**Product**

A six-axis collaborative robot arm for benches in public technical colleges and teaching laboratories. A national purchasing body buys it by tender.

**Why**

Students and staff work beside the arm without a fence. College technicians keep it running for years without the supplier on site.

**Volume**

- 4,000 arms a year.

**Performance**

- Payload of 5 kg, taken at the tool face.
- Reach of 850 mm from the base axis.
- Every joint reaches at least 160°/s.
- The base and the tool each turn at least 300° both ways.
- Returns to a taught point within ±0.2 mm.
- Holds a full half-litre drink bottle, 66 mm in diameter, for pouring exercises.

**Safety**

- Stops when it touches a person.
- If power fails at rest, no joint sinks more than 2° before it is caught.
- A technician can free any joint by hand without power.

**Fits**

- Tool face to ISO 9409-1-50-4-M6.
- Tool supply of 24 V, 0.5 A, with two inputs and two outputs, on an 8-pin M8 connector.
- Existing stands: four M8 threads on a 132 mm circle, with two 8 mm pins 124 mm apart, midway between the threads.
- Existing tables: four M8 threads on a 250 mm circle. Colleges need both mountings.
- 48 V DC from a separate control box, about 200 W in ordinary work.

**Limits**

- At most 26 kg, with table mounting and bottle holder, without payload.
- Foot within a 340 mm circle, apart from the cable.
- IP54, indoors: dust, splashes and wiping down.

**Service**

- One joint can be exchanged with standard hand tools.

**Open**

- Choice of processes and suppliers.

---

**What the shoulder must hold**

The stretched arm sets the load. With 425 mm between shoulder and elbow and 392.25 mm on to the wrist, the first wrist axis lies 817 mm out. The wrist adds at most √(94.65² + 82.3²) = 125 mm, so the payload can hang 943 mm from the shoulder axis: 5 × 9.81 × 0.943 = 46 N·m. With the arm's own weight I estimate 102 N·m in all, to be confirmed by weighing. At the first wrist joint the payload gives 5 × 9.81 × 0.125 = 6 N·m, or about 8 with the wrist's weight.

**Two joint sizes, three of each**

One joint size for all six axes would be simplest to stock. But a large joint weighs an estimated 3.7 kg and a small one 1.2 kg. Three large ones at the wrist add 7.5 kg at 0.82 m or more, about 60 N·m. The shoulder would then hold 162 N·m, above its 150 N·m peak. Six different joints would save little more and multiply the spares. So base, shoulder and elbow share a 116 mm housing, and the wrist joints a 76 mm one.

Each housing has its output below and a port at its side, so joints bolt to one another. The wrist axes are therefore offset by 94.65 mm, and the controller must allow for that.

**Gear, motor and bearing**

A planetary gear with 3 arcminutes of play would let the tool move 943 × 3/3438 = 0.8 mm, twice the whole ±0.2 mm band. I take strain wave gears, with the flexspline held and the circular spline as the output, which gives 101 to 1. At 180°/s the motor turns at 30 × 101 = 3,030 rpm; both sizes are wound for 3,100 rpm at 48 V.

The large gear allows 108 N·m on average and 157 N·m at peak; I limit the joint to 150 N·m. Its motor gives 2.4 × 101 = 242 N·m before losses, so 62 % efficiency is enough. The small gear allows 11 N·m on average and 28 N·m at peak, and its motor gives 0.42 × 101 = 42 N·m before losses. Crossed rollers inside each gear carry the link, so no second output bearing is needed.

The rigid wave generator must run true to the gear. Gear seat, bearing seats, end-plate spigot and cam seat are gauged to 0.008 mm of play.

**Knowing the position**

An optical disc with 1,000 lines sits on the motor shaft. Four counts a line and the gear give 404,000 steps a turn, or 2π × 943/404,000 = 0.015 mm at the tool. A magnetic ring on the output tells only which motor turn the joint is in, 3.6° each, so its mounting needs no such precision.

**A brake that is a pin**

A spring-applied friction brake holds at any angle, but one of this size typically draws about 10 W to stay open. Six would take 60 W of the 200 W. Instead, a sprung 6 mm pin rises into a steel star on the motor shaft. A solenoid holds it down with 0.75 W, and a finger can push the same plunger once the lid is off.

The price is some sinking: 60°/101 = 0.6° in a large joint with its six-armed star, and 90°/101 = 0.9° in a small one with four arms. A catch at speed would overload a rigid star, so it sits between bronze washers in a slip clutch. In the large joint, two faces at 350 N, friction 0.2 and a mean radius of 13.5 mm slip at 2 × 350 × 0.2 × 0.0135 × 101 = 191 N·m. With oil on them, at 0.12, that falls to 115 N·m. The clutch must stay dry. Dry, it slips above the gear's 157 N·m peak rating, so a catch at speed must stay rare, and what it does to the gear is to be tested.

Three arms on the large star would be lighter, but they would let the joint turn 1.2° before the catch. At full load the clutch would then slip another 1.2 × 102/(191 − 102) = 1.4°, which makes 2.6° against the 2° allowed. Six arms nearly double the star's inertia, and a catch at speed stresses them up to 1,600 MPa, a third more than three. The large star is therefore hardened to 55 HRC after stamping, for a tensile strength of about 2,000 MPa.

**Wires through the middle**

An outside loom would snag and would limit the turning. The 48 V pair and the bus pair run through the hollow axle and the side port of each joint. In the large joint the axle is 122 mm long, and the wires take up their twist in its PTFE lining. Leads have their own plugs at each board, so a joint comes away without cutting wires. Thinner wires serve the wrist from a fused outlet at the elbow.

**Couplings that a technician can reach**

Only 6 mm (large) or 5.5 mm (small) separates a housing from its output flange, so no hexagon key fits over a screw there. The screws therefore stand preset in the next link. Their heads pass through keyholes, the joint is twisted home, and an open spanner tightens them from the side. A PTFE slide ring closes the gap and pushes back to leave 5 or 4.5 mm, enough for standard spanners 4 and 3.5 mm thick.

Ten M4 screws on a 100 mm circle, at about 3.5 kN each and friction 0.15, hold 10 × 3,500 × 0.15 × 0.05 = 262 N·m, against 150 N·m from the motor and 191 N·m when the brake's clutch slips. The upper tube's screws lie in the open and are plain socket screws.

**Arms as tubes**

The upper tube is 85 mm in diameter with a 3 mm wall. A 60 mm tube of the same wall has a third of its stiffness. At the bored ends the wall is 2.7 mm, and the clutch's 191 N·m gives 191,000/13,900 = 14 MPa, before the local effect of the keyways. Stiffness decides, not strength. Aluminium 6063-T6 tube is sawn and bored, then bonded with epoxy to turned flanges over 20 mm. Round keys set the axes parallel. The forearm is a 75 × 2.5 mm tube.

**How the pieces are made**

Each housing size is needed 12,000 times a year, which pays for die casting in A380. That asks for 1° of draft, walls of 2.8 and 2.5 mm, and 0.5 mm of stock on machined seats. Lids are moulded in PC-ABS. The elbow's hollow quarter bend needs a core, so it is gravity cast in A356 with 4 mm walls. Base, tool flange and tube flanges are turned from 6061-T6. Stars, washers and cover plates are stamped.

Gears, motors, bearings, lip seals, encoders, solenoids and connectors are bought.

**Keeping water out**

Each lid squeezes a foam gasket by 28 %; standoffs set the gap. At the turning gap a bowed rubber ring seals on the housing and presses the slide ring on the flange. O-rings and lip seals keep the gear's grease in.

**Foot and bottle holder**

The base bracket fits the stands directly. For tables it sits on a 300 mm steel plate. Two bent steel prongs with foam pads hold the bottle. At an estimated 30 N a pad, a full bottle of 5.2 N needs friction of only 5.2/60 = 0.09.

**Assembly and service**

Each joint is built and wired on the bench. Base and shoulder joints are coupled there too, where the plate is not in the spanner's way. The arm then grows outward from the base. Lids go on after the plugs, and the bottle prongs last.

**Check against the brief**

- Payload: to be tested. The estimated 102 N·m is 94 % of the large gear's average rating, so long work at full stretch has little margin. Loads centred well beyond the tool face use up the wrist's margin.
- Reach: met, 817 + 82 = 899 mm with the tool pointing outward.
- Speed: to be tested. The gearing and the motors' windings allow 180°/s with little to spare. Beside people, the cap on the speed of tool and elbow allows this only on short levers. For 160°/s they may measure 0.25/2.79 = 0.09 m, so at full stretch the first four joints miss it there. This stays open until the buyer says whether 160°/s must hold beside people.
- Turning: met, 360° each way at base and tool; the wires' life under this twist is to be tested. Shoulder and elbow meet the table or the arm sooner.
- Repeatability: to be tested; the encoder step is 0.015 mm.
- Bottle grip: to be tested.
- Contact stop: to be tested. It relies on motor current, watched by a second processor; there are no torque sensors. With shoulder, elbow and first wrist joint turning the same way at full stretch, on levers of 0.943, 0.943 − 0.425 = 0.518 and 0.125 m, the tool can strike at 1.586 × 3.14 = 5 m/s before any stop begins. Each second processor sees only its own motor, so the control box caps the tool's speed in work without a fence and sends each joint its share, above which the second processor stops the joint; this slows the work. The cap is 0.25 m/s, a twentieth of that speed. Contact forces are to be measured at it before anyone works beside the arm, and they decide whether it is lowered or may rise. The cap holds for the elbow too: with the tool folded in near the shoulder axis, the elbow could otherwise still strike at 0.425 × 3.14 = 1.3 m/s.
- Sinking: to be tested. At full load the large star's arms allow 0.6° and, gear friction aside, the clutch's slip takes 0.6 × 102/(191 − 102) = 0.7°. Of the 2° that leaves 0.7°. The turning while the pin rises adds slip in the same proportion, so it may itself take only 0.7 × 89/191 = 0.3°. The pin's rise into the gaps, and the strength of the arms and of the pin's guide in a catch at speed, are to be tested too.
- Freeing by hand: met for the brake, but the lid must come off first. The force to turn a joint back through its gear is to be tested. Someone pinned cannot wait for the lid, so helpers must pull the arm hard enough to make the brake's clutch slip. Lifting the loaded arm at full stretch takes (191 + 102)/0.943 = 311 N at the tool, gear friction aside. Opening the elbow takes 191/0.518 = 369 N even without load, and a shorter lever takes more, so this pull may need two people and is to be tested too. If it proves too hard, the brakes need a release outside the lids, which isn't in the model yet. When a brake is freed the arm must be held, as the joint can drop.
- Tool face, stands and tables: met. The tool face has four M6 threads and a 6 mm pin hole on a 50 mm circle, a 63 mm boss and a 31.5 mm recess. The base has four holes for M8 on a 132 mm circle and takes two 8 mm pins 124 mm apart, midway between them. The plate has four 9 mm holes on a 250 mm circle.
- Tool supply: met, 24 V at 0.6 A against 0.5 A, with two inputs and two outputs on the 8-pin M8 connector.
- Supply: 48 V met; 200 W to be tested. A full-speed lift at full stretch briefly needs 102 × 3.14 = 320 W at the shoulder alone.
- Mass: met, 18.4 kg of arm, 4.4 kg of plate and 0.5 kg of bottle holder and small parts make 23.3 kg, against 26 kg.
- Foot: met, 300 mm against 340 mm.
- IP54: to be tested.
- Service: met with standard spanners and keys. On the table plate, the base and shoulder joints come off as a pair. The wider gap for them is the trade-off, and the spanner's swing is short.
- Years of use: not shown. The life of gears and bearings is to be worked out from the loads and speeds of ordinary work before release.

design.py (build123d, millimetres) builds the pieces and their assembly, and ends with product, the parts list, where each made piece names the folder of its shop programs. Its other words: bodies: what moves as one, the first standing still; joins: how the copies of a body hold; joints: a tree, each at 0 in the pose drawn; stops: copies that meet at the end of a range; couples: gears, screws, belts and cables; followers: pushed along until they touch; springs: their two ends; cables: drawn only; order: each copy with the way it comes from, and how far; show: about six seconds of the product at work; stands: false if it is held, hung or bolted down; mounted: what a wall, door or bench holds; yearly: how many are made in a year; spec: the ratings, loads, sizes and flows of such a product; drives: what moves each axis; tools: tool points with their payload. Part 1 of 3:

FILE: design.py
"""Six-axis collaborative robot arm, 850 mm reach, 5 kg payload, on a round plate and carrying a bottle."""
import math
from collections import namedtuple
from functools import cache

from build123d import *


# ---- Axes
SHOULDER_HEIGHT = 89.2
SHOULDER_OFFSET = 135.85
UPPER_ARM = 425
FOREARM = 392.25
WRIST_OFFSET = 109.15
WRIST_PITCH = 94.65
TOOL_REACH = 82.3
AXES = ["base", "shoulder", "elbow", "wrist 1", "wrist 2", "wrist 3"]
POSE = [234, 23, 91, -40, -63, -90]
TRAVEL = 360  # each way from the controller's zero
SPEED = 180
RATIO = 101  # flexspline held, circular spline as the output

# ---- Fits and shop practice
PITCH = {1.6: 0.35, 2: 0.4, 2.5: 0.45, 3: 0.5, 4: 0.7, 6: 1, 8: 1.25}
CLEAR = {2: 2.4, 3: 3.4, 4: 4.5, 6: 6.6, 8: 8.5}
PILOT_PLAY = 0.06
BOND_PLAY = 0.04
TUBE_PLAY, TUBE_SKIM = 0.2, 0.3  # the tubes' ends are bored true for the bond
AXLE_PLAY, AXLE_CHROME = 0.06, 0.02  # the axle is ground under size for its hard chrome
SEAT_PLAY = 0.02  # H7, with retaining compound
CENTRE_PLAY = 0.008  # each gauged fit between gear and wave generator; together they keep the two within 0.02 of one axis
GLUE_GROOVE = 0.1  # holds the retaining compound, between the two lands that centre the front bearing
O_RING_GROOVES, O_RING_LAND = {1: (1.5, 0.75), 1.5: (2.5, 1.15)}, 1.2  # for each cord: width and depth of a face seal's groove
KEY_GRIP = 0.02  # a P9 keyway holds its parallel key
HUB_PLAY = 0.03
PUNCH_PLAY = 0.15  # punched bores on a shaft
REAM_STOCK, REAM_SHORT = 0.2, 0.6  # a blind reamed hole ends in its drill's flat floor
LEAD = 0.5  # lead-in chamfers
EDGE = 0.3  # broken edges
STOCK = 0.5  # machining stock on die castings
DRAFT = 1
SLOPE = math.tan(math.radians(DRAFT))

# ---- Sizes that all six joints share
SPIGOT_L = 6
ALIGN_DEPTH = 4  # alignment screw below a coupling's face
END_PLATE_T, END_SPIGOT_L, EAR_D = 4, 2, 8
PRELOAD_GAP, BEARING_LIP = 0.8, 1.2
PILLAR_W, GUIDE_W, RIB_W, NOTCH_W, NOTCH_L = 6, 11, 2, 10.4, 5
AXLE_HUB_T, AXLE_STOP_T, NOSE_GAP, INPUT_SEAL_W = 3, 0.7, 0.7, 3
BOARD_POST, COVER_POST = 15, 14
BOARD_T, COVER_T = 1.6, 1.5
STAR_T, STAR_ROOT_IN, STAR_ROOT_R, STAR_TIP_R = 1.5, 2, 4, 0.8
CLUTCH_LIFT, CLUTCH_L, CLUTCH_WASHER_T, CLUTCH_SPRING_L, SHAFT_FLAT = 0.4, 10, 1.2, 2.2, 0.25
STAR_LIFT = CLUTCH_LIFT + 2 * CLUTCH_WASHER_T + CLUTCH_SPRING_L
PIN_D, PIN_PLAY, PIN_GUIDED, PIN_COLLAR_D, PIN_COLLAR_T, PIN_STROKE, PIN_UNDER_STAR = 6, 0.08, 15, 10.4, 2, 2.5, 0.8
PIN_TOP = END_PLATE_T + STAR_LIFT - PIN_UNDER_STAR
PIN_COLLAR_Z = PIN_TOP - PIN_COLLAR_T
SPRING_D, SPRING_WIRE, SPRING_COILS, SPRING_FITTED, SPRING_FREE = 4.2, 0.25, 11, 5, 11.5  # 0.24 N up and 0.38 N down; pin and plunger weigh 0.07 N
SOLENOID, SOLENOID_T, SOLENOID_AXIS, SOLENOID_SINK, SOLENOID_PLAY = (11, 12, 20), 1, 6.3, 8, 0.5  # it hangs by two ears in a notch of the board
SOLENOID_EARS, SOLENOID_LUGS, SOLENOID_LUG_D = (6, 19), (3, 16.6), 0.9
COIL_D, PLUNGER_D, PLUNGER_PLAY, POLE_L, POLE_ANGLE, PUSH_PIN_D, PUSH_CAP_D = 9.2, 4, 0.2, 6, 60, 1.5, 2.4
DISC_LIFT, DISC_T, SHIM_T, HUB_FLANGE_T, HUB_SETTING = 4, 0.6, 1, 3, 0.5
HUB_SCREW, MAGNET_SCREW, HUB_SCREW_LIFT, SET_SCREW_ANGLE = (2.5, 3), (1.6, 4), 2, 205  # a key reaches both over the rim's low side
HEAD, HEAD_SINK, HEAD_THROAT, HEAD_LAP = (16, 24, 10), 2, 6.5, 3.9
HEAD_HOLE = 3  # wide for its M2 screws: the head is set on the disc's track from above
BRACKET_W, BRACKET_T, BRACKET_HEAD_Y, BRACKET_BOARD_Y, BRACKET_HOLE = 7, 2.5, 9, 3.2, 2.2
READER, READER_SCREW_X, READER_SCREW_Y = (13, 13, 2.5), 9.5, 4
MAGNET_T, MAGNET_GAP = 2.7, 0.3
MAGNET_LIFT = COVER_POST - READER[2] - MAGNET_GAP - MAGNET_T
SLIDE_T, SLIDE_LAP, SLIDE_PLAY = 0.8, 1.5, 0.4  # the play takes up the PTFE's growth when warm
SLIDE_COLLAR_T, SLIDE_SPARE = 1, 0.2
FLAT_T, FLAT_BOW, FLAT_LEAN, FLAT_SQUEEZE, FLAT_STRETCH = 0.85, 0.7, 0.4, 0.6, 0.6
GASKET_T, GASKET_GAP, GASKET_W = 3, 2.3, 3  # closed-cell EPDM foam, squeezed 28 % on the slanted rim
LID_POCKET_D, LID_SEAT_T, LID_FOOT, BEAD_OUT, BEAD_H, BEAD_PLAY = 6.6, 2, 0.8, 1.6, 4, 0.3
BUS_D, SIGNAL_D, BUSH_T, BUSH_OUT = 1.2, 1, 0.3, 1.2

Socket = namedtuple("Socket", "size rows poles pitch drill")
BUS_SOCKET = Socket((4.5, 6, 9), 1, 2, 2, 0.8)
SIGNAL_SOCKET = Socket((3.2, 8, 5), 1, 5, 1.25, 0.5)
SOCKET_GAP = 0.6
BEARINGS = {688: (8, 16, 5), 6802: (15, 24, 5), 6805: (25, 37, 7), 6806: (30, 42, 7)}


class Joint:
    """A joint module. Its axis is z, with the lid above and the output below; the side port looks along x."""

    def __init__(j):
        j.body_r, j.port_r, j.stator_r = j.body_d / 2, j.port_d / 2, j.stator_d / 2
        j.spline_z = j.face_z + j.flange_t
        j.spanner_gap = j.spanner_lane + SLIDE_COLLAR_T
        j.mouth_z = j.spline_z + j.spanner_gap
        j.seat_z = j.spline_z + j.gear_l
        j.floor_z = j.seat_z + j.bulkhead_t
        j.front_z = j.seat_z + 1.5
        j.front_top = j.front_z + BEARINGS[j.front][2]
        j.stator_z = j.front_top + 2.65
        j.rear_z = j.stator_z + j.stack_l + 3.5
        j.plate_z = j.rear_z + BEARINGS[j.rear][2] + 2
        j.deck_z = j.plate_z - END_PLATE_T
        j.clutch_z = j.plate_z + CLUTCH_LIFT
        j.star_z = j.plate_z + STAR_LIFT
        j.clip_top = j.star_z + STAR_T + CLUTCH_WASHER_T + j.clutch_clip[1]
        j.hub_z = j.clutch_z + CLUTCH_L + HUB_SETTING
        j.board_z = j.plate_z + BOARD_POST
        j.board_top = j.board_z + BOARD_T
        j.disc_z = j.board_top + DISC_LIFT
        j.steady_z = j.disc_z - HUB_FLANGE_T
        j.cover_z = j.board_top + COVER_POST
        j.cover_top = j.cover_z + COVER_T
        j.axle_z = j.face_z - SPIGOT_L + AXLE_STOP_T
        j.axle_l = j.cover_top - j.axle_z
        j.nose_z = j.spline_z + NOSE_GAP
        j.cam_z = j.spline_z + 4
        j.key_z = j.cam_z + j.cam_l / 2
        j.lead_z = j.stator_z + j.stack_l + j.winding_h / 2
        j.sleeve_r = j.stator_r + j.sleeve_t
        j.slide_d = j.slide_bore - SLIDE_PLAY
        j.slide_l = j.spanner_gap + SLIDE_LAP
        j.slide_room = j.spanner_lane + SLIDE_LAP + SLIDE_SPARE
        j.star_r = j.pin_r - PIN_COLLAR_D / 2 + j.pin_catch
        j.flat_x = j.hub_seat / 2 - SHAFT_FLAT
        j.disc_pcd = j.hub_d + 4.6
        j.hub_flange_d = j.hub_d + 9
        j.head_r = j.disc_d / 2 - HEAD_LAP
        j.bracket_r = j.head_r + HEAD[0] - BRACKET_W / 2
        j.reader_r = j.magnet_d / 2 - 3.5
        j.gear_angles = [(k + 0.5) * 360 / j.gear_screws for k in range(j.gear_screws)]
        j.spline_angles = [(k + 0.5) * 360 / j.spline_screws for k in range(j.spline_screws)]


class LargeJoint(Joint):
    name = "Large"
    body_d, port_d, port_x, wall = 116, 114, 68, 2.8
    face_z = port_x - SHOULDER_OFFSET
    rim_z, rim_slant, lid_lap = 40.5, 19.5, 1.6
    lid_top, crown_x, crown_r, lid_taper, lid_round, lid_wall = 67, 22, 230, 8, 6, 2.2
    post_r, post_angles = 49, (45, 135, 225, 315)
    flange_d, flange_t, slide_bore = 115, 3.5, 112.7
    spanner_lane = 5  # for a standard open spanner, 7 across flats and 4 thick; the flat ring is as wide
    screw, coupling_pcd, coupling_screw_l, washer, keyhole_d, twist = 4, 100, 12, (8, 0.8), 8.6, 11
    coupling_angles = [a for a in range(0, 360, 30) if a % 180]
    pilot_d, web_t, align_r, align_l = 90, 5, 55, 12
    gear_d, gear_l, gear_step, gear_pcd, gear_screws, gear_screw_l = 110, 34, 10.5, 102, 12, 30  # size 25 hat gear
    gear_screw = "Cap screw"
    spline_d, spline_pcd, spline_screws, spline_screw_l, teeth_d, teeth_l, seal = 85, 77, 16, 12, 64, 10, (93, 4)
    hat_o_ring, spline_o_ring = (88, 1.5), (67, 1.5)  # bore and cord
    cam_bore, cam_l, key, key_depth, circlip = 28, 18, (4, 10), 2.5, (26.6, 1.5, 1.6)
    bulkhead_t, sleeve_t, front, rear, steady, bearing_grip = 4, 3, 6806, 6805, 6802, 0.01  # k5 seats
    stator_d, stack_l, winding_h, winding_rim, air_d, rotor_bore, phase_d = 85, 23, 5.5, 2.2, 63, 51, 2
    shaft_bore, input_seal_d, hub_seat, axle_d, axle_wall = 17, 21, 20, 15, 1
    clutch_seat, clutch_d, clutch_clip, clutch_free, clutch_newtons = 22, 32, (21, 1.2, 1.3), 3.6, 350  # slips at 190 N m of the joint, 115 if oily
    hub_d, disc_d, magnet_d, head_angle, reader_angle = 28, 51, 26, 180, 90
    pin_r, solenoid_r, pin_angle, pin_catch, guide_core_w, guide_core_angle = 47, 46.8, 153, 3, 7, 155
    star_arms, star_widths = 6, (11.3, 8, 6.3, 4.4, 2)  # from root to tip, for an even stress: up to 1600 MPa in a catch at full speed, so the star is hardened to 55 HRC
    lid_posts = (10, 6, 6, 10)
    rib_angles, wall_ribs = (195,), (60, 80, 100, 120, 240, 260, 280, 300)
    board_r, board_flat, board_w, wire_x, phase_y, power_d = 53.5, 48, 80, 51, -9, 2.8
    power, motor = Socket((6, 17, 13), 1, 2, 8, 1.8), Socket((7, 16, 13), 1, 3, 5, 1.8)
    power_at, bus_at, motor_at, wrist_at = (32.5, 17), (36, -1), (34, -18), (29.5, 1)


class SmallJoint(Joint):
    name = "Small"
    body_d, port_d, port_x, wall = 76, 74.4, 45, 2.5
    face_z = port_x - WRIST_PITCH
    rim_z, rim_slant, lid_lap = 27.5, 19, 0.8
    lid_top, crown_x, crown_r, lid_taper, lid_round, lid_wall = 57, 5, 400, 5.5, 7, 1.8
    post_r, post_angles = 29, (60, 180, 300)
    flange_d, flange_t, slide_bore = 75.4, 2.5, 72.7
    spanner_lane = 4.5  # for a standard open spanner, 5.5 across flats and 3.5 thick; the flat ring is as wide
    screw, coupling_pcd, coupling_screw_l, washer, keyhole_d, twist = 3, 63.5, 8, (6, 0.5), 6.8, 17
    coupling_angles = [22.5 + 45 * k for k in range(8)]
    pilot_d, web_t, align_r, align_l = 56, 3.5, 35.4, 10
    gear_d, gear_l, gear_step, gear_pcd, gear_screws, gear_screw_l = 70, 23.5, 7, 64, 8, 22  # size 14 hat gear
    gear_screw = "Button screw"  # its low head stays out of the spanner's lane
    spline_d, spline_pcd, spline_screws, spline_screw_l, teeth_d, teeth_l, seal = 50, 44, 8, 8, 36, 6, (56, 3)
    hat_o_ring, spline_o_ring = (53, 1), (37, 1)  # bore and cord
    cam_bore, cam_l, key, key_depth, circlip = 14, 12, (2, 8), 1.2, (13.4, 1, 1.1)
    bulkhead_t, sleeve_t, front, rear, steady, bearing_grip = 3, 2.3, 6802, 6802, 688, 0.01  # k5 seats
    stator_d, stack_l, winding_h, winding_rim, air_d, rotor_bore, phase_d = 50, 14, 4, 1.6, 35, 26, 1.4
    shaft_bore, input_seal_d, hub_seat, axle_d, axle_wall = 9, 12, 11.5, 8, 0.8
    clutch_seat, clutch_d, clutch_clip, clutch_free, clutch_newtons = 13, 19, (12.4, 1, 1.1), 3.2, 90  # slips at 29 N m of the joint, 18 if oily
    hub_d, disc_d, magnet_d, head_angle, reader_angle = 19, 37, 18, 115, 204
    pin_r, solenoid_r, pin_angle, pin_catch, guide_core_w, guide_core_angle = 29.3, 28.5, 240, 1.4, 2.5, 240
    star_arms, star_widths = 4, (5.6, 4.2, 3)  # from root to tip
    lid_posts, cover_r = (6, 6, 6), 24.5
    rib_angles, wall_ribs = (157.5, 202.5), (112.5,)
    board_r, board_flat, board_w, wire_x, phase_y, power_d = 33.8, 31, 70, 32.7, -7, 1.6
    power, motor = Socket((4.5, 8, 12), 1, 2, 3, 1.1), Socket((4.5, 12.6, 12), 1, 3, 3, 1.1)
    power_at, bus_at, motor_at = (23, 11.5), (23, 0), (20, -14)


LARGE, SMALL = LargeJoint(), SmallJoint()

# ---- Rib and raised panel on the small lid, window in the large cover plate
LID_RELIEF, LID_RIB_W, LID_PANEL_W, LID_PANEL_TOP, LID_PANEL_ANGLE = 0.5, 0.8, 16, 38, 147
WINDOW_D, WINDOW_R = 16, 10

# ---- Plate and base
PLATE_D, PLATE_T, PLATE_PCD, PLATE_CHAMFER = 300, 8, 250, 1.5
TABLE_HOLE, TABLE_SCREW_L = 9, 20
BASE_D, BASE_RIM_H, BASE_TOP_D, BASE_PCD = 149, 12, 120, 132
BASE_H = SHOULDER_HEIGHT + LARGE.face_z
BASE_SEAT_H, BASE_POCKET_R, BASE_POCKET_FLARE = 8.5, 8.5, 45
BASE_ROOM_D, BASE_DOWEL_D, BASE_DOWEL_L, BASE_DOWEL_Y, BASE_SLOT_L = 88, 8, 14, 62, 10
BASE_CLOCK = -65
BASE_SPOT_D, BASE_SPOT_R = 8, 60.2  # a spot face in the cone, on which the alignment screw's drills start
SQUARE, CROSS = (45, 135, 225, 315), (0, 90, 180, 270)
CABLE_D, CABLE_Z, GROMMET_D, GROMMET_L = 8, 7, 10, 12
CABLE_WAY, CABLE_SQUEEZE, SHEATH_END = 8.5, 1, 18
CLAMP, CLAMP_X, CLAMP_SCREW_Y = (10, 26, 2), 28, 8
EARTH_AT, EARTH_SCREW = (-2, -30), (4, 6)
LUG_D, LUG_HOLE, LUG_T, LUG_REACH, LUG_BARREL_D, LUG_BARREL_L = 8, 4.3, 1.6, 14, 4.2, 7
CABLE_BED = CABLE_Z - CABLE_D / 2
BASE_FLOOR_T = CABLE_BED + CABLE_D - CABLE_SQUEEZE
CHANNEL_L = (BASE_ROOM_D - CABLE_WAY) / 2 - 0.25
FERRITE, FERRITE_AT = (42, 30, 28), [((252, 12), -45), ((279, -36), -68)]
FERRITE_CHAMFER, FERRITE_SEAM, FERRITE_WINDOW, FERRITE_WINDOW_X = 5, 0.6, (6, 2.5, 1.5), 15

# ---- Arms
UPPER_TUBE_D, UPPER_TUBE_WALL = 85, 3
UPPER_BLEND = 2.5
UPPER_TUBE_Z = LARGE.flange_t + UPPER_BLEND
UPPER_TUBE_L = UPPER_ARM - 2 * (LARGE.port_x + UPPER_TUBE_Z)
FORE_TUBE_D, FORE_TUBE_WALL = 75, 2.5
PLUG_L, PLUG_WALL = 20, 3.5  # the ends of both tubes, bonded with structural epoxy
TUBE_KEY_D, TUBE_KEY_L, TUBE_KEY_SINK = 3, 8, 0.4  # two round keys in each bond but the wrist's set the axes parallel and take its torque
TUBE_KEYWAY_D, TUBE_KEYWAY_L = TUBE_KEY_D + 0.06, (PLUG_L + TUBE_KEY_L) / 2 + 0.2  # milled, with room for the epoxy
UPPER_SEAT_R, FORE_SEAT_R = UPPER_TUBE_D / 2 - UPPER_TUBE_WALL + TUBE_SKIM, FORE_TUBE_D / 2 - FORE_TUBE_WALL + TUBE_SKIM
FORE_PLUG_R = FORE_SEAT_R - TUBE_PLAY / 2
ELBOW_DROP = SHOULDER_OFFSET + WRIST_PITCH - WRIST_OFFSET + LARGE.face_z
ELBOW_RUN, ELBOW_END_D = 62, 78
ELBOW_WALL, ELBOW_RING_T, ELBOW_STOCK, ELBOW_FACE_STOCK, ELBOW_DRAFT = 4, 13, 1, 2.5, 1.5
FORE_TUBE_L = FOREARM - ELBOW_RUN - SMALL.port_x - SMALL.flange_t - SMALL.spanner_gap
FORE_PLUG_Z = SMALL.flange_t + SMALL.spanner_gap + SMALL.slide_room
FORE_SEAM = (FORE_TUBE_D - 0.5, FORE_TUBE_L - 2, 0.5)  # root diameter, lower flank, width
FORE_WEB_T = 8
FORE_SCREW, FORE_SCREW_IN, FORE_SCREW_SINK = (3, 5), 2.5, 0.4  # clocks the wrist's flange in the tube, behind the slide ring's room
FORE_SCREW_Z = FORE_TUBE_L - SMALL.slide_room - FORE_SCREW_IN

# ---- Tool flange, ISO 9409-1-50-4-M6
TOOL_D, TOOL_L = 75, TOOL_REACH + SMALL.face_z
TOOL_BOSS_D, TOOL_BOSS_L, TOOL_RECESS_D, TOOL_PCD, TOOL_PIN_D = 63, 6.3, 31.5, 50, 6
TOOL_PLUG_Z, TOOL_PLUG_R, TOOL_FLAT_W = -13.5, 36, 11
TOOL_SEAM = (TOOL_D - 0.5, -7.3, 0.5)  # root diameter, lower flank, width
TOOL_ROOM_D, TOOL_ROOM_L, TOOL_WELL_D, TOOL_WELL_L, TOOL_BOARD_D, TOOL_BOARD_SCREW_Y = 54, 18, 36, 23, 52, 21.5
TOOL_RELIEF_W, TOOL_RELIEF_DEPTH, TOOL_RELIEF_ARC = 10, 2, 134  # the board touches only the two pads at its screws
TOOL_SOCKETS = {"power": (-11, 0), "bus": (13, 0), "lines": (4, 0)}
TOOL_LEAD = [(4, 3.3), (12, 14), (20, 7)]
TOOL_POWER, TOOL_LINES = Socket((4.5, 8, 7), 1, 2, 3, 1.1), Socket((4.4, 6.6, 2.5), 2, 4, 1.25, 0.5)  # the lines' plug passes the connector's hole

# ---- Bottle fork and its load
FORK_D, FORK_T, FORK_BEND_R, FORK_L, PRONG_W, FORK_SPLIT, FORK_TURN = 80, 4, 6, 98, 18, 0.6, -90
PAD_L, PAD_W, PAD_T, PAD_END_T, PAD_HOLLOW, PAD_SQUEEZE, FORK_ROOT_W = 50, 12, 8, 4, 22, 2.5, 52
BOTTLE_D, BOTTLE_BELOW, BOTTLE_ABOVE, BOTTLE_CAP_D, BOTTLE_FEET = 66, 128, 96, 30, 5
FORK_GAP = BOTTLE_D + 2 * (PAD_T - PAD_SQUEEZE)
BOTTLE_OUT = FORK_T + 0.5 + BOTTLE_D / 2

UP = (Align.CENTER, Align.CENTER, Align.MIN)
DOWN = (Align.CENTER, Align.CENTER, Align.MAX)
OUTWARD = (Align.MIN, Align.CENTER, Align.MIN)
CUT = Mode.SUBTRACT


# ======== Sketches and features that many pieces use

Drilling = namedtuple("Drilling", "at along d depth tap tap_depth", defaults=(0, 0))
X_IN, X_OUT, Z_UP, Z_DOWN = (-1, 0, 0), (1, 0, 0), (0, 0, 1), (0, 0, -1)


def polar(r, angle, z=0.0):
    return (r * math.cos(math.radians(angle)), r * math.sin(math.radians(angle)), z)


def around(r, angles, z=0.0):
    """Places on a circle, each with its x looking outward."""
    return [Rot(0, 0, a) * Pos(r, 0, z) for a in angles]


def tapped(at, along, m, depth):
    return Drilling(at, along, m - PITCH[m], depth + 1.6 * PITCH[m], m, depth)


def drill(holes):
    """Cuts a table of holes into the piece in hand; threads stand at their major diameter."""
    sizes = {}
    for h in holes:
        for size in [(h.d, h.depth)] + [(h.tap, h.tap_depth)] * bool(h.tap):
            sizes.setdefault(size, []).append(Plane(h.at, z_dir=h.along))
    for (d, depth), mouths in sizes.items():
        with Locations(*mouths):
            Cylinder(d / 2, depth, align=UP, mode=CUT)


def countersink(holes, size):
    """Chamfers the mouths of holes of one diameter."""
    r = (holes[0].tap or holes[0].d) / 2
    with Locations(*[Plane(h.at, z_dir=h.along) for h in holes]):
        Cone(r + size, r, size, align=UP, mode=CUT)


def chamfered(profile):
    """The corners (r, z) of a profile; a third number chamfers that corner."""
    out = []
    for k, p in enumerate(profile):
        here = Vector(p[:2])
        ways = [(Vector(q[:2]) - here).normalized() * p[2] for q in (profile[k - 1], profile[(k + 1) % len(profile)])] if len(p) > 2 else [Vector()]
        out += [((here + way).X, (here + way).Y) for way in ways]
    return out


def half_section(profile, cast=False):
    """The sketch of a round piece; on a casting a corner's third number is a radius."""
    with BuildSketch(Plane.XZ) as sketch:
        with BuildLine():
            Polyline([p[:2] for p in profile] if cast else chamfered(profile), close=True)
        make_face()
        for r, z, radius in [p for p in profile if cast and len(p) > 2]:
            fillet(sketch.vertices().sort_by_distance((r, z, 0))[0], radius)
    return sketch.sketch


def turned(profile):
    with BuildPart() as piece:
        revolve(half_section(profile), Axis.Z)
    return piece.part


def ring_profile(bore, outer, length, z=0.0):
    return [(bore / 2, z), (outer / 2, z), (outer / 2, z + length), (bore / 2, z + length)]


def groove(root, z, width):
    """Cuts a groove round the piece in hand: root diameter, lower flank and width."""
    revolve(half_section(ring_profile(root, root + 6, width, z)), Axis.Z, mode=CUT)


def seam_profile(root, z, width):
    """A right-angled vee, from the air down to its root and out again; it leaves no square edge to the hand."""
    return [(root / 2 + 2 * width * abs(side), z + width / 2 + 2 * width * side) for side in (-1, 0, 1)]


def seam(root, z, width):
    """Cuts a seam line round the piece in hand."""
    revolve(half_section(seam_profile(root, z, width)), Axis.Z, mode=CUT)


def o_ring_groove(ring):
    """Inner and outer radius and depth; the ring lies against the outer wall."""
    bore, cord = ring
    width, depth = O_RING_GROOVES[cord]
    return bore / 2 + cord - width, bore / 2 + cord, depth


def face_groove(ring, z, way):
    """Cuts an O-ring's groove into a face of the piece in hand, upward (way 1) or downward (way -1)."""
    inner, outer, depth = o_ring_groove(ring)
    revolve(half_section(ring_profile(2 * inner, 2 * outer, way * depth, z)), Axis.Z, mode=CUT)


def port_place(j):
    """The side port's coupling: z out of the port, x toward its alignment screw."""
    return Location(Plane((j.port_x, 0, 0), x_dir=(0, 0, 1), z_dir=(1, 0, 0)))


def placed(holes, place):
    plane = Plane(place)
    return [h._replace(at=tuple(plane.from_local_coords(h.at)), along=tuple(plane.from_local_coords(h.along) - plane.origin)) for h in holes]


def coupling_threads(j, place=Location()):
    depth = j.coupling_screw_l - j.flange_t - j.washer[1] + 1.6 * PITCH[j.screw]
    return placed([tapped(polar(j.coupling_pcd / 2, a), Z_DOWN, j.screw, depth) for a in j.coupling_angles], place)


def alignment_holes(j, place=Location(), reach=5):
    """Counterbore and thread of a coupling's radial alignment screw."""
    return placed([Drilling((j.align_r + reach, 0, -ALIGN_DEPTH), X_IN, 6, reach),
                   tapped((j.align_r, 0, -ALIGN_DEPTH), X_IN, 3, j.align_r - j.pilot_d / 2 + 1.2)], place)


def keyholes(j):
    """The heads pass the wide ends; a twist brings the shanks to the slots' ends."""
    r = j.coupling_pcd / 2
    with BuildSketch() as sketch:
        for a in j.coupling_angles:
            SlotArc(Edge.make_three_point_arc(polar(r, a), polar(r, a + j.twist / 2), polar(r, a + j.twist)), CLEAR[j.screw])
        with Locations(*[polar(r, a + j.twist) for a in j.coupling_angles]):
            Circle(j.keyhole_d / 2)
    return sketch.sketch


def guide_groove(j):
    """The gap in a spigot that takes the alignment screw's tip."""
    with BuildSketch(Plane.XY.offset(2 - ALIGN_DEPTH)) as sketch:
        with Locations((j.pilot_d / 2 - 1.5, 0)):
            Rectangle(5, CLEAR[3])
    return sketch.sketch


def coupling_profile(j, floor_z, d=None):
    """Spigot and rim of a coupling's flange, from the inside outward; the coupling's face is z = 0."""
    spigot, rim = (j.pilot_d - PILOT_PLAY) / 2, (d or j.flange_d) / 2
    inside = j.pilot_d / 2 - 2.5
    return [(inside, floor_z), (inside, -SPIGOT_L, EDGE), (spigot, -SPIGOT_L, LEAD), (spigot, 0), (rim, 0, EDGE), (rim, j.flange_t, EDGE)]


def keyhole_flange(j, profile, holes):
    with BuildPart() as flange:
        revolve(half_section(profile), Axis.Z)
        extrude(keyholes(j), j.flange_t, dir=Z_UP, mode=CUT)
        extrude(guide_groove(j), -SPIGOT_L, mode=CUT)
        drill(holes)
    return flange.part


# ======== Joint housing: an aluminium die casting

def rim_plane(j, lift=0.0):
    return Plane(Pos(0, 0, j.rim_z + lift) * Rot(0, -j.rim_slant, 0))


def rim_outline(j, r, lift=0.0):
    with BuildSketch(rim_plane(j, lift)) as sketch:
        Ellipse(r / math.cos(math.radians(j.rim_slant)), r)
    return sketch.sketch


def saddle_blend(j, steps=48):
    """The fillet in which the port flows into the body: tight at the crotches, wide on the flanks."""
    def rail(on_port, in_corner, on_body, buried=0):
        points = []
        for k in range(steps):
            c, s, _ = polar(1, 360 * (k + 0.5) / steps)
            saddle = lambda r, y, z: Vector(math.sqrt(r * r - (y * s) ** 2), y * s, z * c)
            points.append(saddle(j.port_x - 0.8, j.port_r - 0.15, j.port_r - 0.15) * on_port
                          + saddle(j.body_r + 0.3, j.port_r + 0.3, j.port_r + 0.3) * in_corner
                          + saddle(j.body_r - 0.15, j.body_r - 0.3, j.port_r + 2.5 + 0.25 * j.port_r * s * s) * on_body
                          + saddle(j.body_r - 2, j.port_r - 2, j.port_r - 2) * buried)
        return Wire(Edge.make_spline(points, periodic=True, parameters=list(range(steps + 1))))

    rails = [rail((1 - t) ** 2, 2 * t * (1 - t), t * t) for t in (0, 0.25, 0.5, 0.75, 1)]
    back = Shell.make_loft([rails[-1], rail(0, 0, 0, 1), rails[0]], ruled=True)
    return Solid(Shell([*Shell.make_loft(rails).faces(), *back.faces()]))


@cache
def housing_skin(j):
    """The outside as cast, with stock on the mouth and the port."""
    with BuildPart() as skin:
        with Locations(Pos(0, 0, j.spline_z) * Rot(0, 0, 180)):
            Cylinder(j.body_r, 1.3 * j.body_d, align=UP)
        split(bisect_by=rim_plane(j), keep=Keep.BOTTOM)
        fillet(skin.edges().filter_by(GeomType.ELLIPSE), 0.4)
        with Locations(Plane.YZ.rotated((90, 0, 0))):
            Cylinder(j.port_r, j.port_x + STOCK, align=UP)
        add(saddle_blend(j))
        split(bisect_by=Plane.XY.offset(j.mouth_z - STOCK), keep=Keep.TOP)
    return skin.part


def room_r(j, z):
    """Inside radius of the outer wall."""
    return j.body_r - j.wall + (z - j.rim_z) * SLOPE


@cache
def motor_room(j):
    """The hollow under the lid, round the stator sleeve, the bearing boss, the ribs, and the pillars for the standoffs and the brake pin."""
    top, deck, boss = j.port_x + 30, j.deck_z + STOCK, j.front_top
    seat, ledge = j.stator_r - 0.3, j.stator_r - j.winding_rim + 0.6
    bearing = BEARINGS[j.front][1] / 2
    profile = [(0, top), (room_r(j, top), top), (room_r(j, j.floor_z), j.floor_z),
               (j.sleeve_r + (deck - j.floor_z) * SLOPE, j.floor_z, 1.5), (j.sleeve_r, deck), (seat, deck),
               (seat - (deck - j.stator_z) * SLOPE, j.stator_z + STOCK), (ledge, j.stator_z + STOCK), (ledge - 0.2, j.floor_z, 0.8),
               (bearing + 3, j.floor_z, 1.5), (bearing + 2.8, boss), (bearing - 0.3, boss), (bearing - 0.45, j.front_z + STOCK),
               (bearing - 1.5, j.front_z + STOCK), (bearing - 1.6, j.seat_z - STOCK), (0, j.seat_z - STOCK)]
    inner, outer = j.stator_r + 1.2, j.body_r + 1
    filler = (j.pin_angle + min(j.gear_angles, key=lambda a: abs(a - j.pin_angle))) / 2  # joins the pin's pillar to the next boss
    webs = [([*j.gear_angles, filler], j.screw + 3, j.seat_z + 3 * j.screw + 1.5), (j.post_angles, PILLAR_W, deck), ([j.pin_angle], GUIDE_W, deck), (j.rib_angles + j.wall_ribs, RIB_W, j.deck_z - 1)]
    with BuildPart() as room:
        revolve(half_section(profile, cast=True), Axis.Z)
        loft([rim_outline(j, j.body_r - j.wall + 0.5 + lift, lift) for lift in (-1.2, 0.3)], ruled=True)  # the rim's broken edge
        for angles, width, z in webs:
            height = z - j.floor_z + 1
            with BuildSketch(Plane.XY.offset(j.floor_z - 1)):
                with Locations(*around((inner + outer) / 2, angles)):
                    Rectangle(outer - inner, width + 2 * height * SLOPE)
            extrude(amount=height, taper=DRAFT, mode=CUT)
        for a in j.wall_ribs:  # the side ribs run on up the wall
            tip = j.rim_z + polar(j.body_r, a)[0] * math.tan(math.radians(j.rim_slant)) - 3
            for z, r, width in ((j.deck_z - 1, j.sleeve_r + 2, RIB_W), (tip, j.body_r - j.wall - 0.8, 1.3)):
                with BuildSketch(Plane(Rot(0, 0, a) * Pos(r, 0, z))):
                    Rectangle(outer - r, width, align=(Align.MIN, Align.CENTER))
            loft(ruled=True, mode=CUT)
        with BuildSketch(Plane(around(j.pin_r, [j.pin_angle], deck)[0])):  # core of the pin's guide, with a groove that vents it
            Circle(PIN_D / 2 - 0.3)
            SlotCenterPoint((PIN_D / 4, 0), (PIN_D / 2, 0), 2.2)
        extrude(amount=-PIN_GUIDED - SPRING_FITTED, taper=DRAFT)
    return room.part


@cache
def gear_room(j):
    low, seat, r = j.mouth_z - 30, j.seat_z - STOCK, j.gear_d / 2 - 0.3
    inner, outer, core = o_ring_groove(j.hat_o_ring)[1] + O_RING_LAND, j.gear_d / 2 - 1, PILLAR_W / 2 - 1
    with BuildPart() as room:
        revolve(half_section([(0, low), (r + (j.mouth_z - low) * SLOPE, low), (r - (seat - j.mouth_z) * SLOPE, seat, EDGE), (0, seat)], cast=True), Axis.Z)
        for place in around(inner + core, [a for a in j.post_angles if a not in j.gear_angles], seat):  # cores in the pillars' feet, outside the O-ring
            with Locations(place):
                Cone(core, core - 0.4, j.stack_l + 1, align=UP)
        with BuildSketch(Plane(around((inner + outer) / 2, [j.guide_core_angle], seat)[0])):  # and one under the brake pin's guide
            SlotOverall(outer - inner, j.guide_core_w)
        extrude(amount=j.deck_z - PIN_GUIDED - SPRING_FITTED - j.wall - seat, taper=DRAFT)
    return room.part


@cache
def port_room(j):
    """The hollow of the port, between its screw bosses; it opens into the motor room above the bulkhead."""
    r, out, wall_r, top = j.port_r - j.wall, 30, j.body_r - 0.5, j.port_x
    boss_in = j.pilot_d / 2 - 0.3
    with BuildPart() as room:
        with BuildSketch(Plane(port_place(j)).offset(out)):
            Circle(r + out * SLOPE)
        extrude(amount=-(out + j.port_x - 0.42 * j.body_r), taper=DRAFT)
        with BuildSketch(Plane(port_place(j)).offset(-j.port_r)):
            with Locations(*around(boss_in - j.port_r * SLOPE, [0, *j.coupling_angles])):
                RectangleRounded(20, j.screw + 3 + 2 * j.port_r * SLOPE, 2, align=(Align.MIN, Align.CENTER))
        extrude(amount=j.port_r + STOCK, taper=DRAFT, mode=CUT)
        revolve(half_section([(0, -top), (wall_r, -top), (wall_r, j.floor_z + 1), (room_r(j, j.floor_z + 3), j.floor_z + 3),
                              (room_r(j, top), top), (0, top)]), Axis.Z, mode=CUT)
    return room.part


def gear_threads(j):
    depth = j.gear_screw_l - (j.gear_l - j.gear_step) + 1.6 * PITCH[j.screw]
    return [tapped(polar(j.gear_pcd / 2, a, j.seat_z), Z_UP, j.screw, depth) for a in j.gear_angles]


def post_threads(j):
    return [tapped(polar(j.post_r, a, j.deck_z), Z_DOWN, 3, 7) for a in j.post_angles]


def pin_guide(j):
    """The brake pin's reamed guide, and its floor, on which the spring stands."""
    mouth, depth = polar(j.pin_r, j.pin_angle, j.deck_z), PIN_GUIDED + SPRING_FITTED
    return [Drilling(mouth, Z_DOWN, PIN_D, depth - REAM_SHORT), Drilling(mouth, Z_DOWN, PIN_D - REAM_STOCK, depth)]


def lead_notch(j):
    """The way of the motor's leads through the stator sleeve."""
    return (math.sqrt(j.stator_r ** 2 - j.phase_y ** 2) + 1, j.phase_y, j.lead_z - j.phase_d)


def gear_seat_profile(j):
    """Mouth, room for the slide ring, the gear's seat and the bulkhead's bore; they are turned in one chucking with the front bearing's seat."""
    slide, gear, lip = j.slide_bore / 2, (j.gear_d + CENTRE_PLAY) / 2, BEARINGS[j.front][1] / 2 - BEARING_LIP
    return [(j.port_x, j.mouth_z), (slide, j.mouth_z, EDGE), (slide, j.mouth_z + j.slide_room), (gear, j.mouth_z + j.slide_room, EDGE),
            (gear, j.seat_z), (lip, j.seat_z), (lip, j.front_top)]


def glue_groove(j):
    """Diameter, lower flank and width."""
    _, outer, width = BEARINGS[j.front]
    return outer + 2 * GLUE_GROOVE, j.front_z + width / 4, width / 2


def housing(j):
    skin, rooms = housing_skin(j), [motor_room(j), gear_room(j), port_room(j)]
    bearing, stator, low = (BEARINGS[j.front][1] + CENTRE_PLAY) / 2, (j.stator_d + BOND_PLAY) / 2, j.mouth_z - 2
    glue_d, glue_z, glue_w = glue_groove(j)
    with BuildPart() as casting:
        add(skin)
        for room in rooms:
            add(room, mode=CUT)
        revolve(half_section([(0, low), (j.port_x, low), *gear_seat_profile(j), (0, j.front_top)]), Axis.Z, mode=CUT)
        face_groove(j.hat_o_ring, j.seat_z, 1)
        with Locations((0, 0, glue_z)):
            Cylinder(glue_d / 2, glue_w, align=UP, mode=CUT)
        # deck, stator seat and bearing seat
        revolve(half_section([(0, j.deck_z + 1), (j.sleeve_r + 1, j.deck_z + 1), (j.sleeve_r + 1, j.deck_z), (stator, j.deck_z, LEAD), (stator, j.stator_z),
                              (bearing + LEAD, j.stator_z), (bearing + LEAD, j.front_top), (bearing, j.front_top - LEAD), (bearing, j.front_z), (0, j.front_z)]), Axis.Z, mode=CUT)
        with BuildSketch(Plane.XY.offset(j.deck_z)):  # pillar tops
            with Locations(*around(j.stator_r, [*j.post_angles, j.pin_angle])):
                Rectangle(20, GUIDE_W + 1, align=(Align.MIN, Align.CENTER))
            Circle(room_r(j, j.deck_z) - 0.3, mode=Mode.INTERSECT)
        extrude(amount=1, mode=CUT)
        with BuildSketch(Plane(lead_notch(j))):
            SlotCenterToCenter(NOTCH_L, NOTCH_W)
        extrude(amount=10, mode=CUT)
        with Locations(port_place(j)):
            Cylinder(j.port_r + 2, 2, align=UP, mode=CUT)
            Cylinder(j.pilot_d / 2, SPIGOT_L + 0.5, align=DOWN, mode=CUT)
            Cone(j.pilot_d / 2, j.pilot_d / 2 + EDGE, EDGE, align=DOWN, mode=CUT)
        drill(gear_threads(j) + post_threads(j) + pin_guide(j) + coupling_threads(j, port_place(j)) + alignment_holes(j, port_place(j)))
        countersink(pin_guide(j)[:1], EDGE)
    return casting.part


# ======== Lid and gasket

def lid_seats(j):
    """Angle and underside of each screw boss; they stand on the standoffs."""
    return [(a, j.cover_top + length) for a, length in zip(j.post_angles, j.lid_posts)]


def lid_dome(j, inset):
    """Tapered wall and crowned top, running on below the rim."""
    lean = math.tan(math.radians(j.lid_taper))
    with BuildPart() as dome:
        loft([rim_outline(j, j.body_r - inset - (lift - LID_FOOT) * lean, lift) for lift in (-12, 60)], ruled=True)
        with Locations(Pos(j.crown_x, 0, j.lid_top - j.crown_r) * Rot(90, 0, 0)):
            Cylinder(j.crown_r - inset, 2 * j.body_d, mode=Mode.INTERSECT)
        fillet(dome.faces().filter_by(GeomType.CYLINDER).edges(), j.lid_round - inset)
    return dome.part


def lid_pockets(j, grow, lift):
    """Outlines of the screw pockets, which open outward through the wall."""
    with BuildSketch(*[Plane(Rot(0, 0, a) * Pos(j.post_r + 8, 0, z + lift)) for a, z in lid_seats(j)]) as sketch:
        SlotCenterToCenter(16, LID_POCKET_D + 2 * grow)
    return sketch.sketch


def lid_reliefs(j):
    """A fine rib up to the rear screw's pocket, and a raised panel beside it."""
    dome, (rear, seat) = lid_dome(j, -LID_RELIEF), lid_seats(j)[1]
    with BuildPart() as reliefs:
        for angle, width, top in ((rear, LID_RIB_W, seat + LID_SEAT_T - LEAD), (LID_PANEL_ANGLE, LID_PANEL_W, LID_PANEL_TOP)):
            with BuildSketch(Plane(around(j.body_r, [angle])[0])):
                Rectangle(12, width + top * SLOPE)
            extrude(amount=top, taper=DRAFT / 2)
        add(dome, mode=Mode.INTERSECT)
    return reliefs.part


@cache
def lid_skin(j):
    shapes = [lid_dome(j, 0), lid_reliefs(j)] if j is SMALL else [lid_dome(j, 0)]
    with BuildPart() as skin:
        add(shapes)
        split(bisect_by=rim_plane(j, GASKET_GAP + 1), keep=Keep.TOP)
        loft([rim_outline(j, j.body_r + BEAD_OUT - back, lift) for back, lift in ((0, -j.lid_lap), (0.15, BEAD_H - 0.7), (1, BEAD_H))], ruled=True)
        with BuildPart(mode=CUT) as pockets:
            extrude(lid_pockets(j, 0, LID_SEAT_T), 20, taper=-2)
            fillet(pockets.faces().filter_by(Axis.Z).edges(), 0.4)
        drill([Drilling(polar(j.post_r, a, z), Z_UP, CLEAR[3], LID_SEAT_T) for a, z in lid_seats(j)])
    return skin.part


@cache
def lid_room(j):
    dome = lid_dome(j, j.lid_wall)
    with BuildPart() as room:
        add(dome)
        extrude(lid_pockets(j, 1.5, 0), 25, taper=-2, mode=CUT)
        loft([rim_outline(j, j.body_r + play, lift) for play, lift in ((BEAD_PLAY + 0.2, -8), (BEAD_PLAY, GASKET_GAP))], ruled=True)  # the bead laps over the housing
    return room.part


def lid(j):
    skin, room = lid_skin(j), lid_room(j)
    with BuildPart() as moulding:
        add(skin)
        add(room, mode=CUT)
    return moulding.part


def lid_gasket(j):
    stretch = 1 / math.cos(math.radians(j.rim_slant))
    with BuildPart() as gasket:
        with BuildSketch():
            for r, mode in ((j.body_r + 0.1, Mode.ADD), (j.body_r - GASKET_W, CUT)):
                Ellipse(r * stretch, r, mode=mode)
        extrude(amount=GASKET_T)
    return gasket.part


# ======== Output side

def output_flange_profile(j, pocket=True):
    """Its long hub holds the cable axle square; the pocket round that takes the heads of the gear's screws."""
    web, pilot, stop = j.flange_t - j.web_t, j.spline_d / 2, j.axle_z - j.face_z
    axle, way, hub = j.axle_d / 2, j.axle_d / 2 - j.axle_wall, j.axle_d / 2 + AXLE_HUB_T
    under = [(hub, -SPIGOT_L, EDGE), (hub, web), *coupling_profile(j, web)] if pocket else coupling_profile(j, web)[2:]
    return [(way, -SPIGOT_L, EDGE), *under, (pilot + 1.5, j.flange_t), (pilot + 1.5, j.flange_t + 2, EDGE),
            (pilot, j.flange_t + 2, EDGE), (pilot, j.flange_t), (axle, j.flange_t, EDGE), (axle, stop), (way, stop)]


def spline_holes(j):
    return [Drilling(polar(j.spline_pcd / 2, a, j.flange_t - j.web_t), Z_UP, CLEAR[j.screw], j.web_t) for a in j.spline_angles]


def output_flange(j):
    blank = keyhole_flange(j, output_flange_profile(j), spline_holes(j))
    with BuildPart() as flange:
        add(blank)
        face_groove(j.spline_o_ring, j.flange_t, -1)
    return flange.part


def cable_axle_profile(j):
    return [(*p, 0.25) for p in ring_profile(j.axle_d - 2 * j.axle_wall, j.axle_d - AXLE_PLAY, j.axle_l)]


def cable_axle(j):
    """Turns with the output, carries the wires and brings the output's angle back to the board. The input seal runs on its hard chrome."""
    return turned(cable_axle_profile(j))


def slide_ring_profile(j):
    bore, outer = j.slide_d / 2 - SLIDE_T, j.slide_d / 2
    return [(bore, 0), (j.body_r, 0), (j.body_r, SLIDE_COLLAR_T, LEAD), (outer, SLIDE_COLLAR_T), (outer, j.slide_l, EDGE), (bore, j.slide_l)]


def slide_ring(j):
    """Its collar seals on the flange. For the spanner it slides back until the collar meets the housing's mouth; the collar's chamfer takes a nail."""
    return turned(slide_ring_profile(j))


def flat_ring_bow(j):
    """The middle line of its section, from the top of the slide ring's collar to the housing's mouth."""
    r = (j.slide_d - FLAT_STRETCH + FLAT_T) / 2
    foot, top = Vector(r, FLAT_T / 2), Vector(r + FLAT_LEAN, j.spanner_lane + FLAT_SQUEEZE - FLAT_T / 2)
    return Edge.make_three_point_arc(foot, (foot + top) / 2 + Vector(FLAT_BOW, 0), top)


def flat_ring(j):
    """As moulded, 50 Shore A, and stretched over the slide ring. Its bow is a soft spring: it seals on the housing's mouth, and presses the collar on the flange with about 10 N."""
    with BuildPart() as ring:
        with BuildSketch(Plane.XZ):
            SlotArc(flat_ring_bow(j), FLAT_T)
        revolve(axis=Axis.Z)
    return ring.part


# ======== Motor shaft, end plate and brake

def shaft_grooves(j):
    """For the DIN 471 circlips under the wave generator and over the brake's clutch."""
    return [(root, top - width, width) for (root, _, width), top in ((j.circlip, j.cam_z), (j.clutch_clip, j.clip_top))]


def motor_shaft_profile(j, to_grind=0.0):
    front, rear = [(BEARINGS[b][0] + j.bearing_grip) / 2 + to_grind for b in (j.front, j.rear)]
    cam, rotor, star, hub = (j.cam_bore - CENTRE_PLAY) / 2 + to_grind, (j.rotor_bore - BOND_PLAY) / 2, j.clutch_seat / 2, (j.hub_seat - HUB_PLAY) / 2
    bore, seal, seal_top, collar_z = j.shaft_bore / 2, j.input_seal_d / 2, j.nose_z + INPUT_SEAL_W, j.rear_z - 1.5
    return [(bore, seal_top), (seal, seal_top), (seal, j.nose_z, EDGE), (cam, j.nose_z, EDGE), (cam, j.cam_z + j.cam_l), (front, j.cam_z + j.cam_l, 0.2),
            (front, j.front_top), (front + 1.3, j.front_top), (front + 1.3, j.stator_z - 2), (rotor, j.stator_z - 2, LEAD), (rotor, collar_z),
            (rotor + 1, collar_z), (rotor + 1, collar_z + 1), (rear + 1.3, collar_z + 1), (rear + 1.3, j.rear_z), (rear, j.rear_z),
            (rear, j.clutch_z, EDGE), (star, j.clutch_z), (star, j.hub_z - HUB_SETTING, EDGE), (hub, j.hub_z - HUB_SETTING), (hub, j.board_top, LEAD), (bore, j.board_top)]


def keyway_floor(j):
    return Plane((j.cam_bore / 2 - j.key_depth, 0, j.key_z), x_dir=Z_UP, z_dir=(1, 0, 0))


def motor_shaft(j):
    with BuildPart() as shaft:
        revolve(half_section(motor_shaft_profile(j)), Axis.Z)
        for sizes in shaft_grooves(j):
            groove(*sizes)
        with Locations((j.flat_x, 0, j.clutch_z)):  # the flat drives the clutch's washers and takes the encoder hub's set screw
            Box(5, j.clutch_seat, j.board_top - j.clutch_z, align=OUTWARD, mode=CUT)
        with BuildSketch(keyway_floor(j)):  # for a DIN 6885 A key
            SlotOverall(j.key[1], j.key[0] - KEY_GRIP)
        extrude(amount=5, mode=CUT)
    return shaft.part


def end_plate_outline(j):
    with BuildSketch() as sketch:
        Circle(j.sleeve_r + 0.5)
        with Locations(*around(j.post_r - 4, j.post_angles)):
            SlotCenterToCenter(8, EAR_D)
        fillet([v for v in sketch.vertices() if abs(Vector(v).length - j.sleeve_r - 0.5) < 0.01], 1.2)
        with Locations((j.sleeve_r + 1, 0)):  # a flat for the gate
            Rectangle(2, 16, mode=CUT)
    return sketch.sketch


@cache
def end_plate_casting(j):
    bearing, under = BEARINGS[j.rear][1] / 2, j.deck_z - STOCK
    spigot, spigot_z, seat_z = j.stator_r + 0.4, j.deck_z - END_SPIGOT_L, j.plate_z - 2 + PRELOAD_GAP - STOCK
    with BuildPart() as casting:
        extrude(Pos(0, 0, j.plate_z) * end_plate_outline(j), under - j.plate_z, taper=DRAFT)
        with Locations(polar(j.pin_r, j.pin_angle, under)):  # a notch clears the brake pin
            Cone(PIN_D / 2 + 0.7, PIN_D / 2 + 0.6, j.plate_z - under, align=UP, mode=CUT)
        revolve(half_section([(0, under), (spigot + 0.1, under), (spigot, spigot_z), (j.stator_r - 2.5, spigot_z), (j.stator_r - 3, under - 0.1),
                              (bearing + 3, under - 0.1, 1), (bearing + 2.7, j.rear_z), (0, j.rear_z)], cast=True), Axis.Z)
        revolve(half_section([(0, j.rear_z), (bearing - 0.35, j.rear_z), (bearing - 0.6, seat_z), (bearing - 2.4, seat_z),
                              (bearing - 2.5, j.plate_z), (0, j.plate_z)]), Axis.Z, mode=CUT)
    return casting.part


def end_plate_cuts(j):
    """What is turned away: round the spigot, and in the bearing's seat."""
    bearing, spigot, spigot_z = (BEARINGS[j.rear][1] + CENTRE_PLAY) / 2, (j.stator_d + BOND_PLAY - CENTRE_PLAY) / 2, j.deck_z - END_SPIGOT_L
    seat_z = j.plate_z - 2 + PRELOAD_GAP
    return ([(spigot - EDGE, spigot_z), (spigot, spigot_z + EDGE), (spigot, j.deck_z), (j.body_r, j.deck_z), (j.body_r, spigot_z)],
            [(bearing + LEAD, j.rear_z), (bearing, j.rear_z + LEAD), (bearing, seat_z), (bearing - 2, seat_z), (bearing - 2, j.plate_z + 1), (0, j.plate_z + 1), (0, j.rear_z)])

def end_plate_holes(j):
    return [Drilling(polar(j.post_r, a, j.deck_z), Z_UP, CLEAR[3], END_PLATE_T) for a in j.post_angles]


def end_plate(j):
    casting = end_plate_casting(j)
    with BuildPart() as plate:
        add(casting)
        for profile in end_plate_cuts(j):
            revolve(half_section(profile), Axis.Z, mode=CUT)
        drill(end_plate_holes(j))
    return plate.part


def brake_star(j):
    """Light, with tapered arms that spring when the pin catches one at speed; the shaft then slips in the clutch."""
    root = j.clutch_d / 2 - STAR_ROOT_IN
    pitch = (j.star_r - root) / (len(j.star_widths) - 1)
    right, left = [[(root + k * pitch, side * width / 2) for k, width in enumerate(j.star_widths)] for side in (-1, 1)]
    with BuildSketch() as arm:
        with BuildLine():
            Spline(right)
            Line(right[-1], left[-1])
            Spline(left[::-1])
            Line(left[0], right[0])
        make_face()
    with BuildPart() as star:
        with BuildSketch() as sketch:
            Circle(j.clutch_d / 2)
            with PolarLocations(0, j.star_arms, 180 / j.star_arms):
                add(arm.sketch)
            fillet([v for v in sketch.vertices() if abs(Vector(v).length - j.clutch_d / 2) < 0.01], STAR_ROOT_R)
            fillet([v for v in sketch.vertices() if Vector(v).length > j.star_r], STAR_TIP_R)
            Circle((j.clutch_seat + PUNCH_PLAY) / 2, mode=CUT)
        extrude(amount=STAR_T)
    return star.part


def clutch_washer(j):
    """Runs dry. One lies on each side of the star and one under the spring; all three turn with the shaft's flat."""
    with BuildPart() as washer:
        with BuildSketch():
            Circle(j.clutch_d / 2)
            with BuildSketch(mode=CUT):
                Circle((j.clutch_seat + PUNCH_PLAY) / 2)
                split(bisect_by=Plane.YZ.offset(j.flat_x + PUNCH_PLAY / 2), keep=Keep.BOTTOM)
        extrude(amount=CLUTCH_WASHER_T)
    return washer.part


def brake_pin_profile(to_grind=0.0):
    """z = 0 is the mouth of its guide in the housing; it is drawn pushed down, as under power. Its spring keeps it on the plunger."""
    stem, collar = (PIN_D - PIN_PLAY) / 2 + to_grind, PIN_COLLAR_D / 2
    return [(0, -PIN_GUIDED), (stem, -PIN_GUIDED, EDGE), (stem, PIN_COLLAR_Z, LEAD), (collar, PIN_COLLAR_Z, EDGE), (collar, PIN_TOP, EDGE), (0, PIN_TOP)]


def make_brake_pin():
    return turned(brake_pin_profile())


def make_brake_spring():
    # the coil's envelope at its fitted length
    return turned(ring_profile(SPRING_D - 2 * SPRING_WIRE, SPRING_D, SPRING_FITTED))


# ======== Encoder mounts, board and cover plate

def encoder_hub_profile(j):
    _, outer, width = BEARINGS[j.steady]
    hub, flange, top = (j.hub_d - PILOT_PLAY) / 2, j.hub_flange_d / 2, j.steady_z + width
    seat, way = (outer + SEAT_PLAY) / 2, outer / 2 - 1.3
    return [(j.hub_seat / 2, j.hub_z, EDGE), (hub, j.hub_z, EDGE), (hub, j.steady_z), (flange, j.steady_z, EDGE), (flange, j.disc_z, EDGE), (hub, j.disc_z),
            (hub, top, EDGE), (seat, top, EDGE), (seat, j.steady_z), (way, j.steady_z), (way, j.steady_z - 0.6), (j.hub_seat / 2, j.steady_z - 0.6)]


def hub_threads(j):
    return [Drilling(polar(j.disc_pcd / 2, a, j.disc_z), Z_DOWN, 2 - PITCH[2], HUB_FLANGE_T, 2, HUB_FLANGE_T) for a in SQUARE]


def hub_set_thread(j):
    m, wall = HUB_SCREW[0], (j.hub_d - j.hub_seat) / 2 + 0.5
    return [Drilling((j.hub_d / 2, 0, j.hub_z + HUB_SCREW_LIFT), X_IN, m - PITCH[m], wall, m, wall)]


def encoder_hub(j):
    """Slides up or down on the shaft to set the disc in its head, and is pulled off to free the board."""
    with BuildPart() as hub:
        revolve(half_section(encoder_hub_profile(j)), Axis.Z)
        drill(hub_threads(j) + hub_set_thread(j))
    return hub.part


def clamped_ring(j, bore, outer, thickness):
    """A ring on the encoder hub, notched for its four screws."""
    with BuildPart() as ring:
        with BuildSketch():
            Circle(outer / 2)
            Circle(bore / 2, mode=CUT)
            with Locations(*around(j.disc_pcd / 2 - 2, SQUARE)):
                SlotCenterToCenter(4, CLEAR[2], mode=CUT)
        extrude(amount=thickness)
    return ring.part


def encoder_shim(j):
    return clamped_ring(j, j.hub_d + 0.2, j.hub_flange_d + 0.2, SHIM_T)


def bracket_threads():
    return [Drilling((0, side * y, BRACKET_T), Z_DOWN, 2 - PITCH[2], BRACKET_T, 2, BRACKET_T) for y in (BRACKET_HEAD_Y, BRACKET_BOARD_Y) for side in (1, -1)]


def make_encoder_bracket():
    with BuildPart() as bracket:
        with BuildSketch():
            RectangleRounded(BRACKET_W, HEAD[1], 1.5)
        extrude(amount=BRACKET_T)
        drill(bracket_threads())
    return bracket.part


def socket_places(j):
    """Each socket of a joint's board: its piece, its sizes and its place on the board's top. The leads through axle and port have plugs of their own."""
    power, bus = (j.power.size[0] + SOCKET_GAP) / 2, (BUS_SOCKET.size[1] + SOCKET_GAP) / 2
    sockets = {"motor": (f"{j.name} motor connector", j.motor, Pos(*j.motor_at)),
               "head": ("Encoder connector", SIGNAL_SOCKET, Rot(0, 0, j.head_angle) * Pos(j.head_r + 6, HEAD[1] / 2 + 5.5) * Rot(0, 0, 90)),
               "reader": ("Encoder connector", SIGNAL_SOCKET, Rot(0, 0, j.reader_angle) * Pos(j.disc_d / 2 + 7, 0))}
    for lead, side in (("axle", -1), ("port", 1)):
        sockets[lead + " power"] = (f"{j.name} power connector", j.power, Pos(*j.power_at) * Pos(side * power, 0))
        sockets[lead + " bus"] = ("Bus connector", BUS_SOCKET, Pos(*j.bus_at) * Pos(0, side * bus))
    if j is LARGE:  # a fused outlet for the wrist's thin wires
        sockets["wrist power"] = ("Small power connector", SMALL.power, Pos(*j.wrist_at))
    return sockets


def solenoid_place(j):
    return around(j.solenoid_r, [j.pin_angle])[0]


def joint_board(j):
    with BuildPart() as board:
        with BuildSketch():
            Circle(j.board_r)
            with Locations((j.board_flat, 0)):  # the wires rise past the flat
                Rectangle(j.body_d, j.board_w, align=(Align.MAX, Align.CENTER), mode=Mode.INTERSECT)
            Circle(j.hub_d / 2 + 1, mode=CUT)
            with Locations(solenoid_place(j) * Pos(-SOLENOID_AXIS - SOLENOID_PLAY, 0)):
                RectangleRounded(2 * SOLENOID[0], SOLENOID[1] + 2 * SOLENOID_PLAY, 1, align=(Align.MIN, Align.CENTER), mode=CUT)
            with Locations(*around(j.post_r, j.post_angles)):
                Circle(CLEAR[3] / 2, mode=CUT)
            with Locations(*[Rot(0, 0, j.head_angle) * Pos(j.bracket_r, side * BRACKET_BOARD_Y) for side in (1, -1)]):
                Circle(BRACKET_HOLE / 2, mode=CUT)
            for _, socket, place in [entry for entry in socket_places(j).values() if entry[1].drill > 1]:
                with Locations(place), Locations(*poles(socket)):
                    Circle(socket.drill / 2, mode=CUT)
        extrude(amount=BOARD_T)
    return board.part


def cover_plate(j):
    """Keeps the twisting wires off the encoder disc, and carries the output encoder's reader."""
    front = min(j.power_at[0] - j.power.size[0], j.motor_at[0] - j.motor.size[0] / 2) - 2
    post_y = abs(polar(j.post_r, j.post_angles[0])[1])
    with BuildPart() as plate:
        with BuildSketch():
            if j is SMALL:
                Circle(j.cover_r)
                with Locations(*around(j.post_r - 5, j.post_angles)):
                    SlotCenterToCenter(10, 7)
            else:
                RectangleRounded(2 * post_y + 8, 2 * post_y + 8, 4)
                with Locations(*around(j.head_r + 15, [j.head_angle])):
                    RectangleRounded(30, HEAD[1] + 4, 4, mode=CUT)
                with Locations(*around(WINDOW_R, [j.head_angle])):
                    Circle(WINDOW_D / 2, mode=CUT)
                for a in j.post_angles[1:3]:  # a U-slot frees a tongue at each rear corner
                    with Locations(*around(j.post_r - 12, [a])):
                        RectangleRounded(12, 7, 1, mode=CUT)
                    with Locations(*around(j.post_r - 16, [a])):
                        SlotOverall(16.8, 3.8)
            with Locations((front + 15, 0)):
                RectangleRounded(30, 2 * post_y - 8, 4, mode=CUT)
            Circle(j.axle_d / 2 + 1, mode=CUT)
            with Locations(*around(j.post_r, j.post_angles)):
                Circle(CLEAR[3] / 2, mode=CUT)
            with Locations(*reader_screws(j)):
                Circle(CLEAR[2] / 2, mode=CUT)
        extrude(amount=COVER_T)
    return plate.part


def reader_screws(j, z=0.0):
    return [Rot(0, 0, j.reader_angle) * Pos(j.reader_r + READER_SCREW_X, side * READER_SCREW_Y, z) for side in (1, -1)]


# ======== Plate and base

BASE_COUPLING = Pos(0, 0, BASE_H) * Rot(0, 0, BASE_CLOCK)
BASE_DOWELS = [(0, BASE_DOWEL_Y), (0, -BASE_DOWEL_Y)]
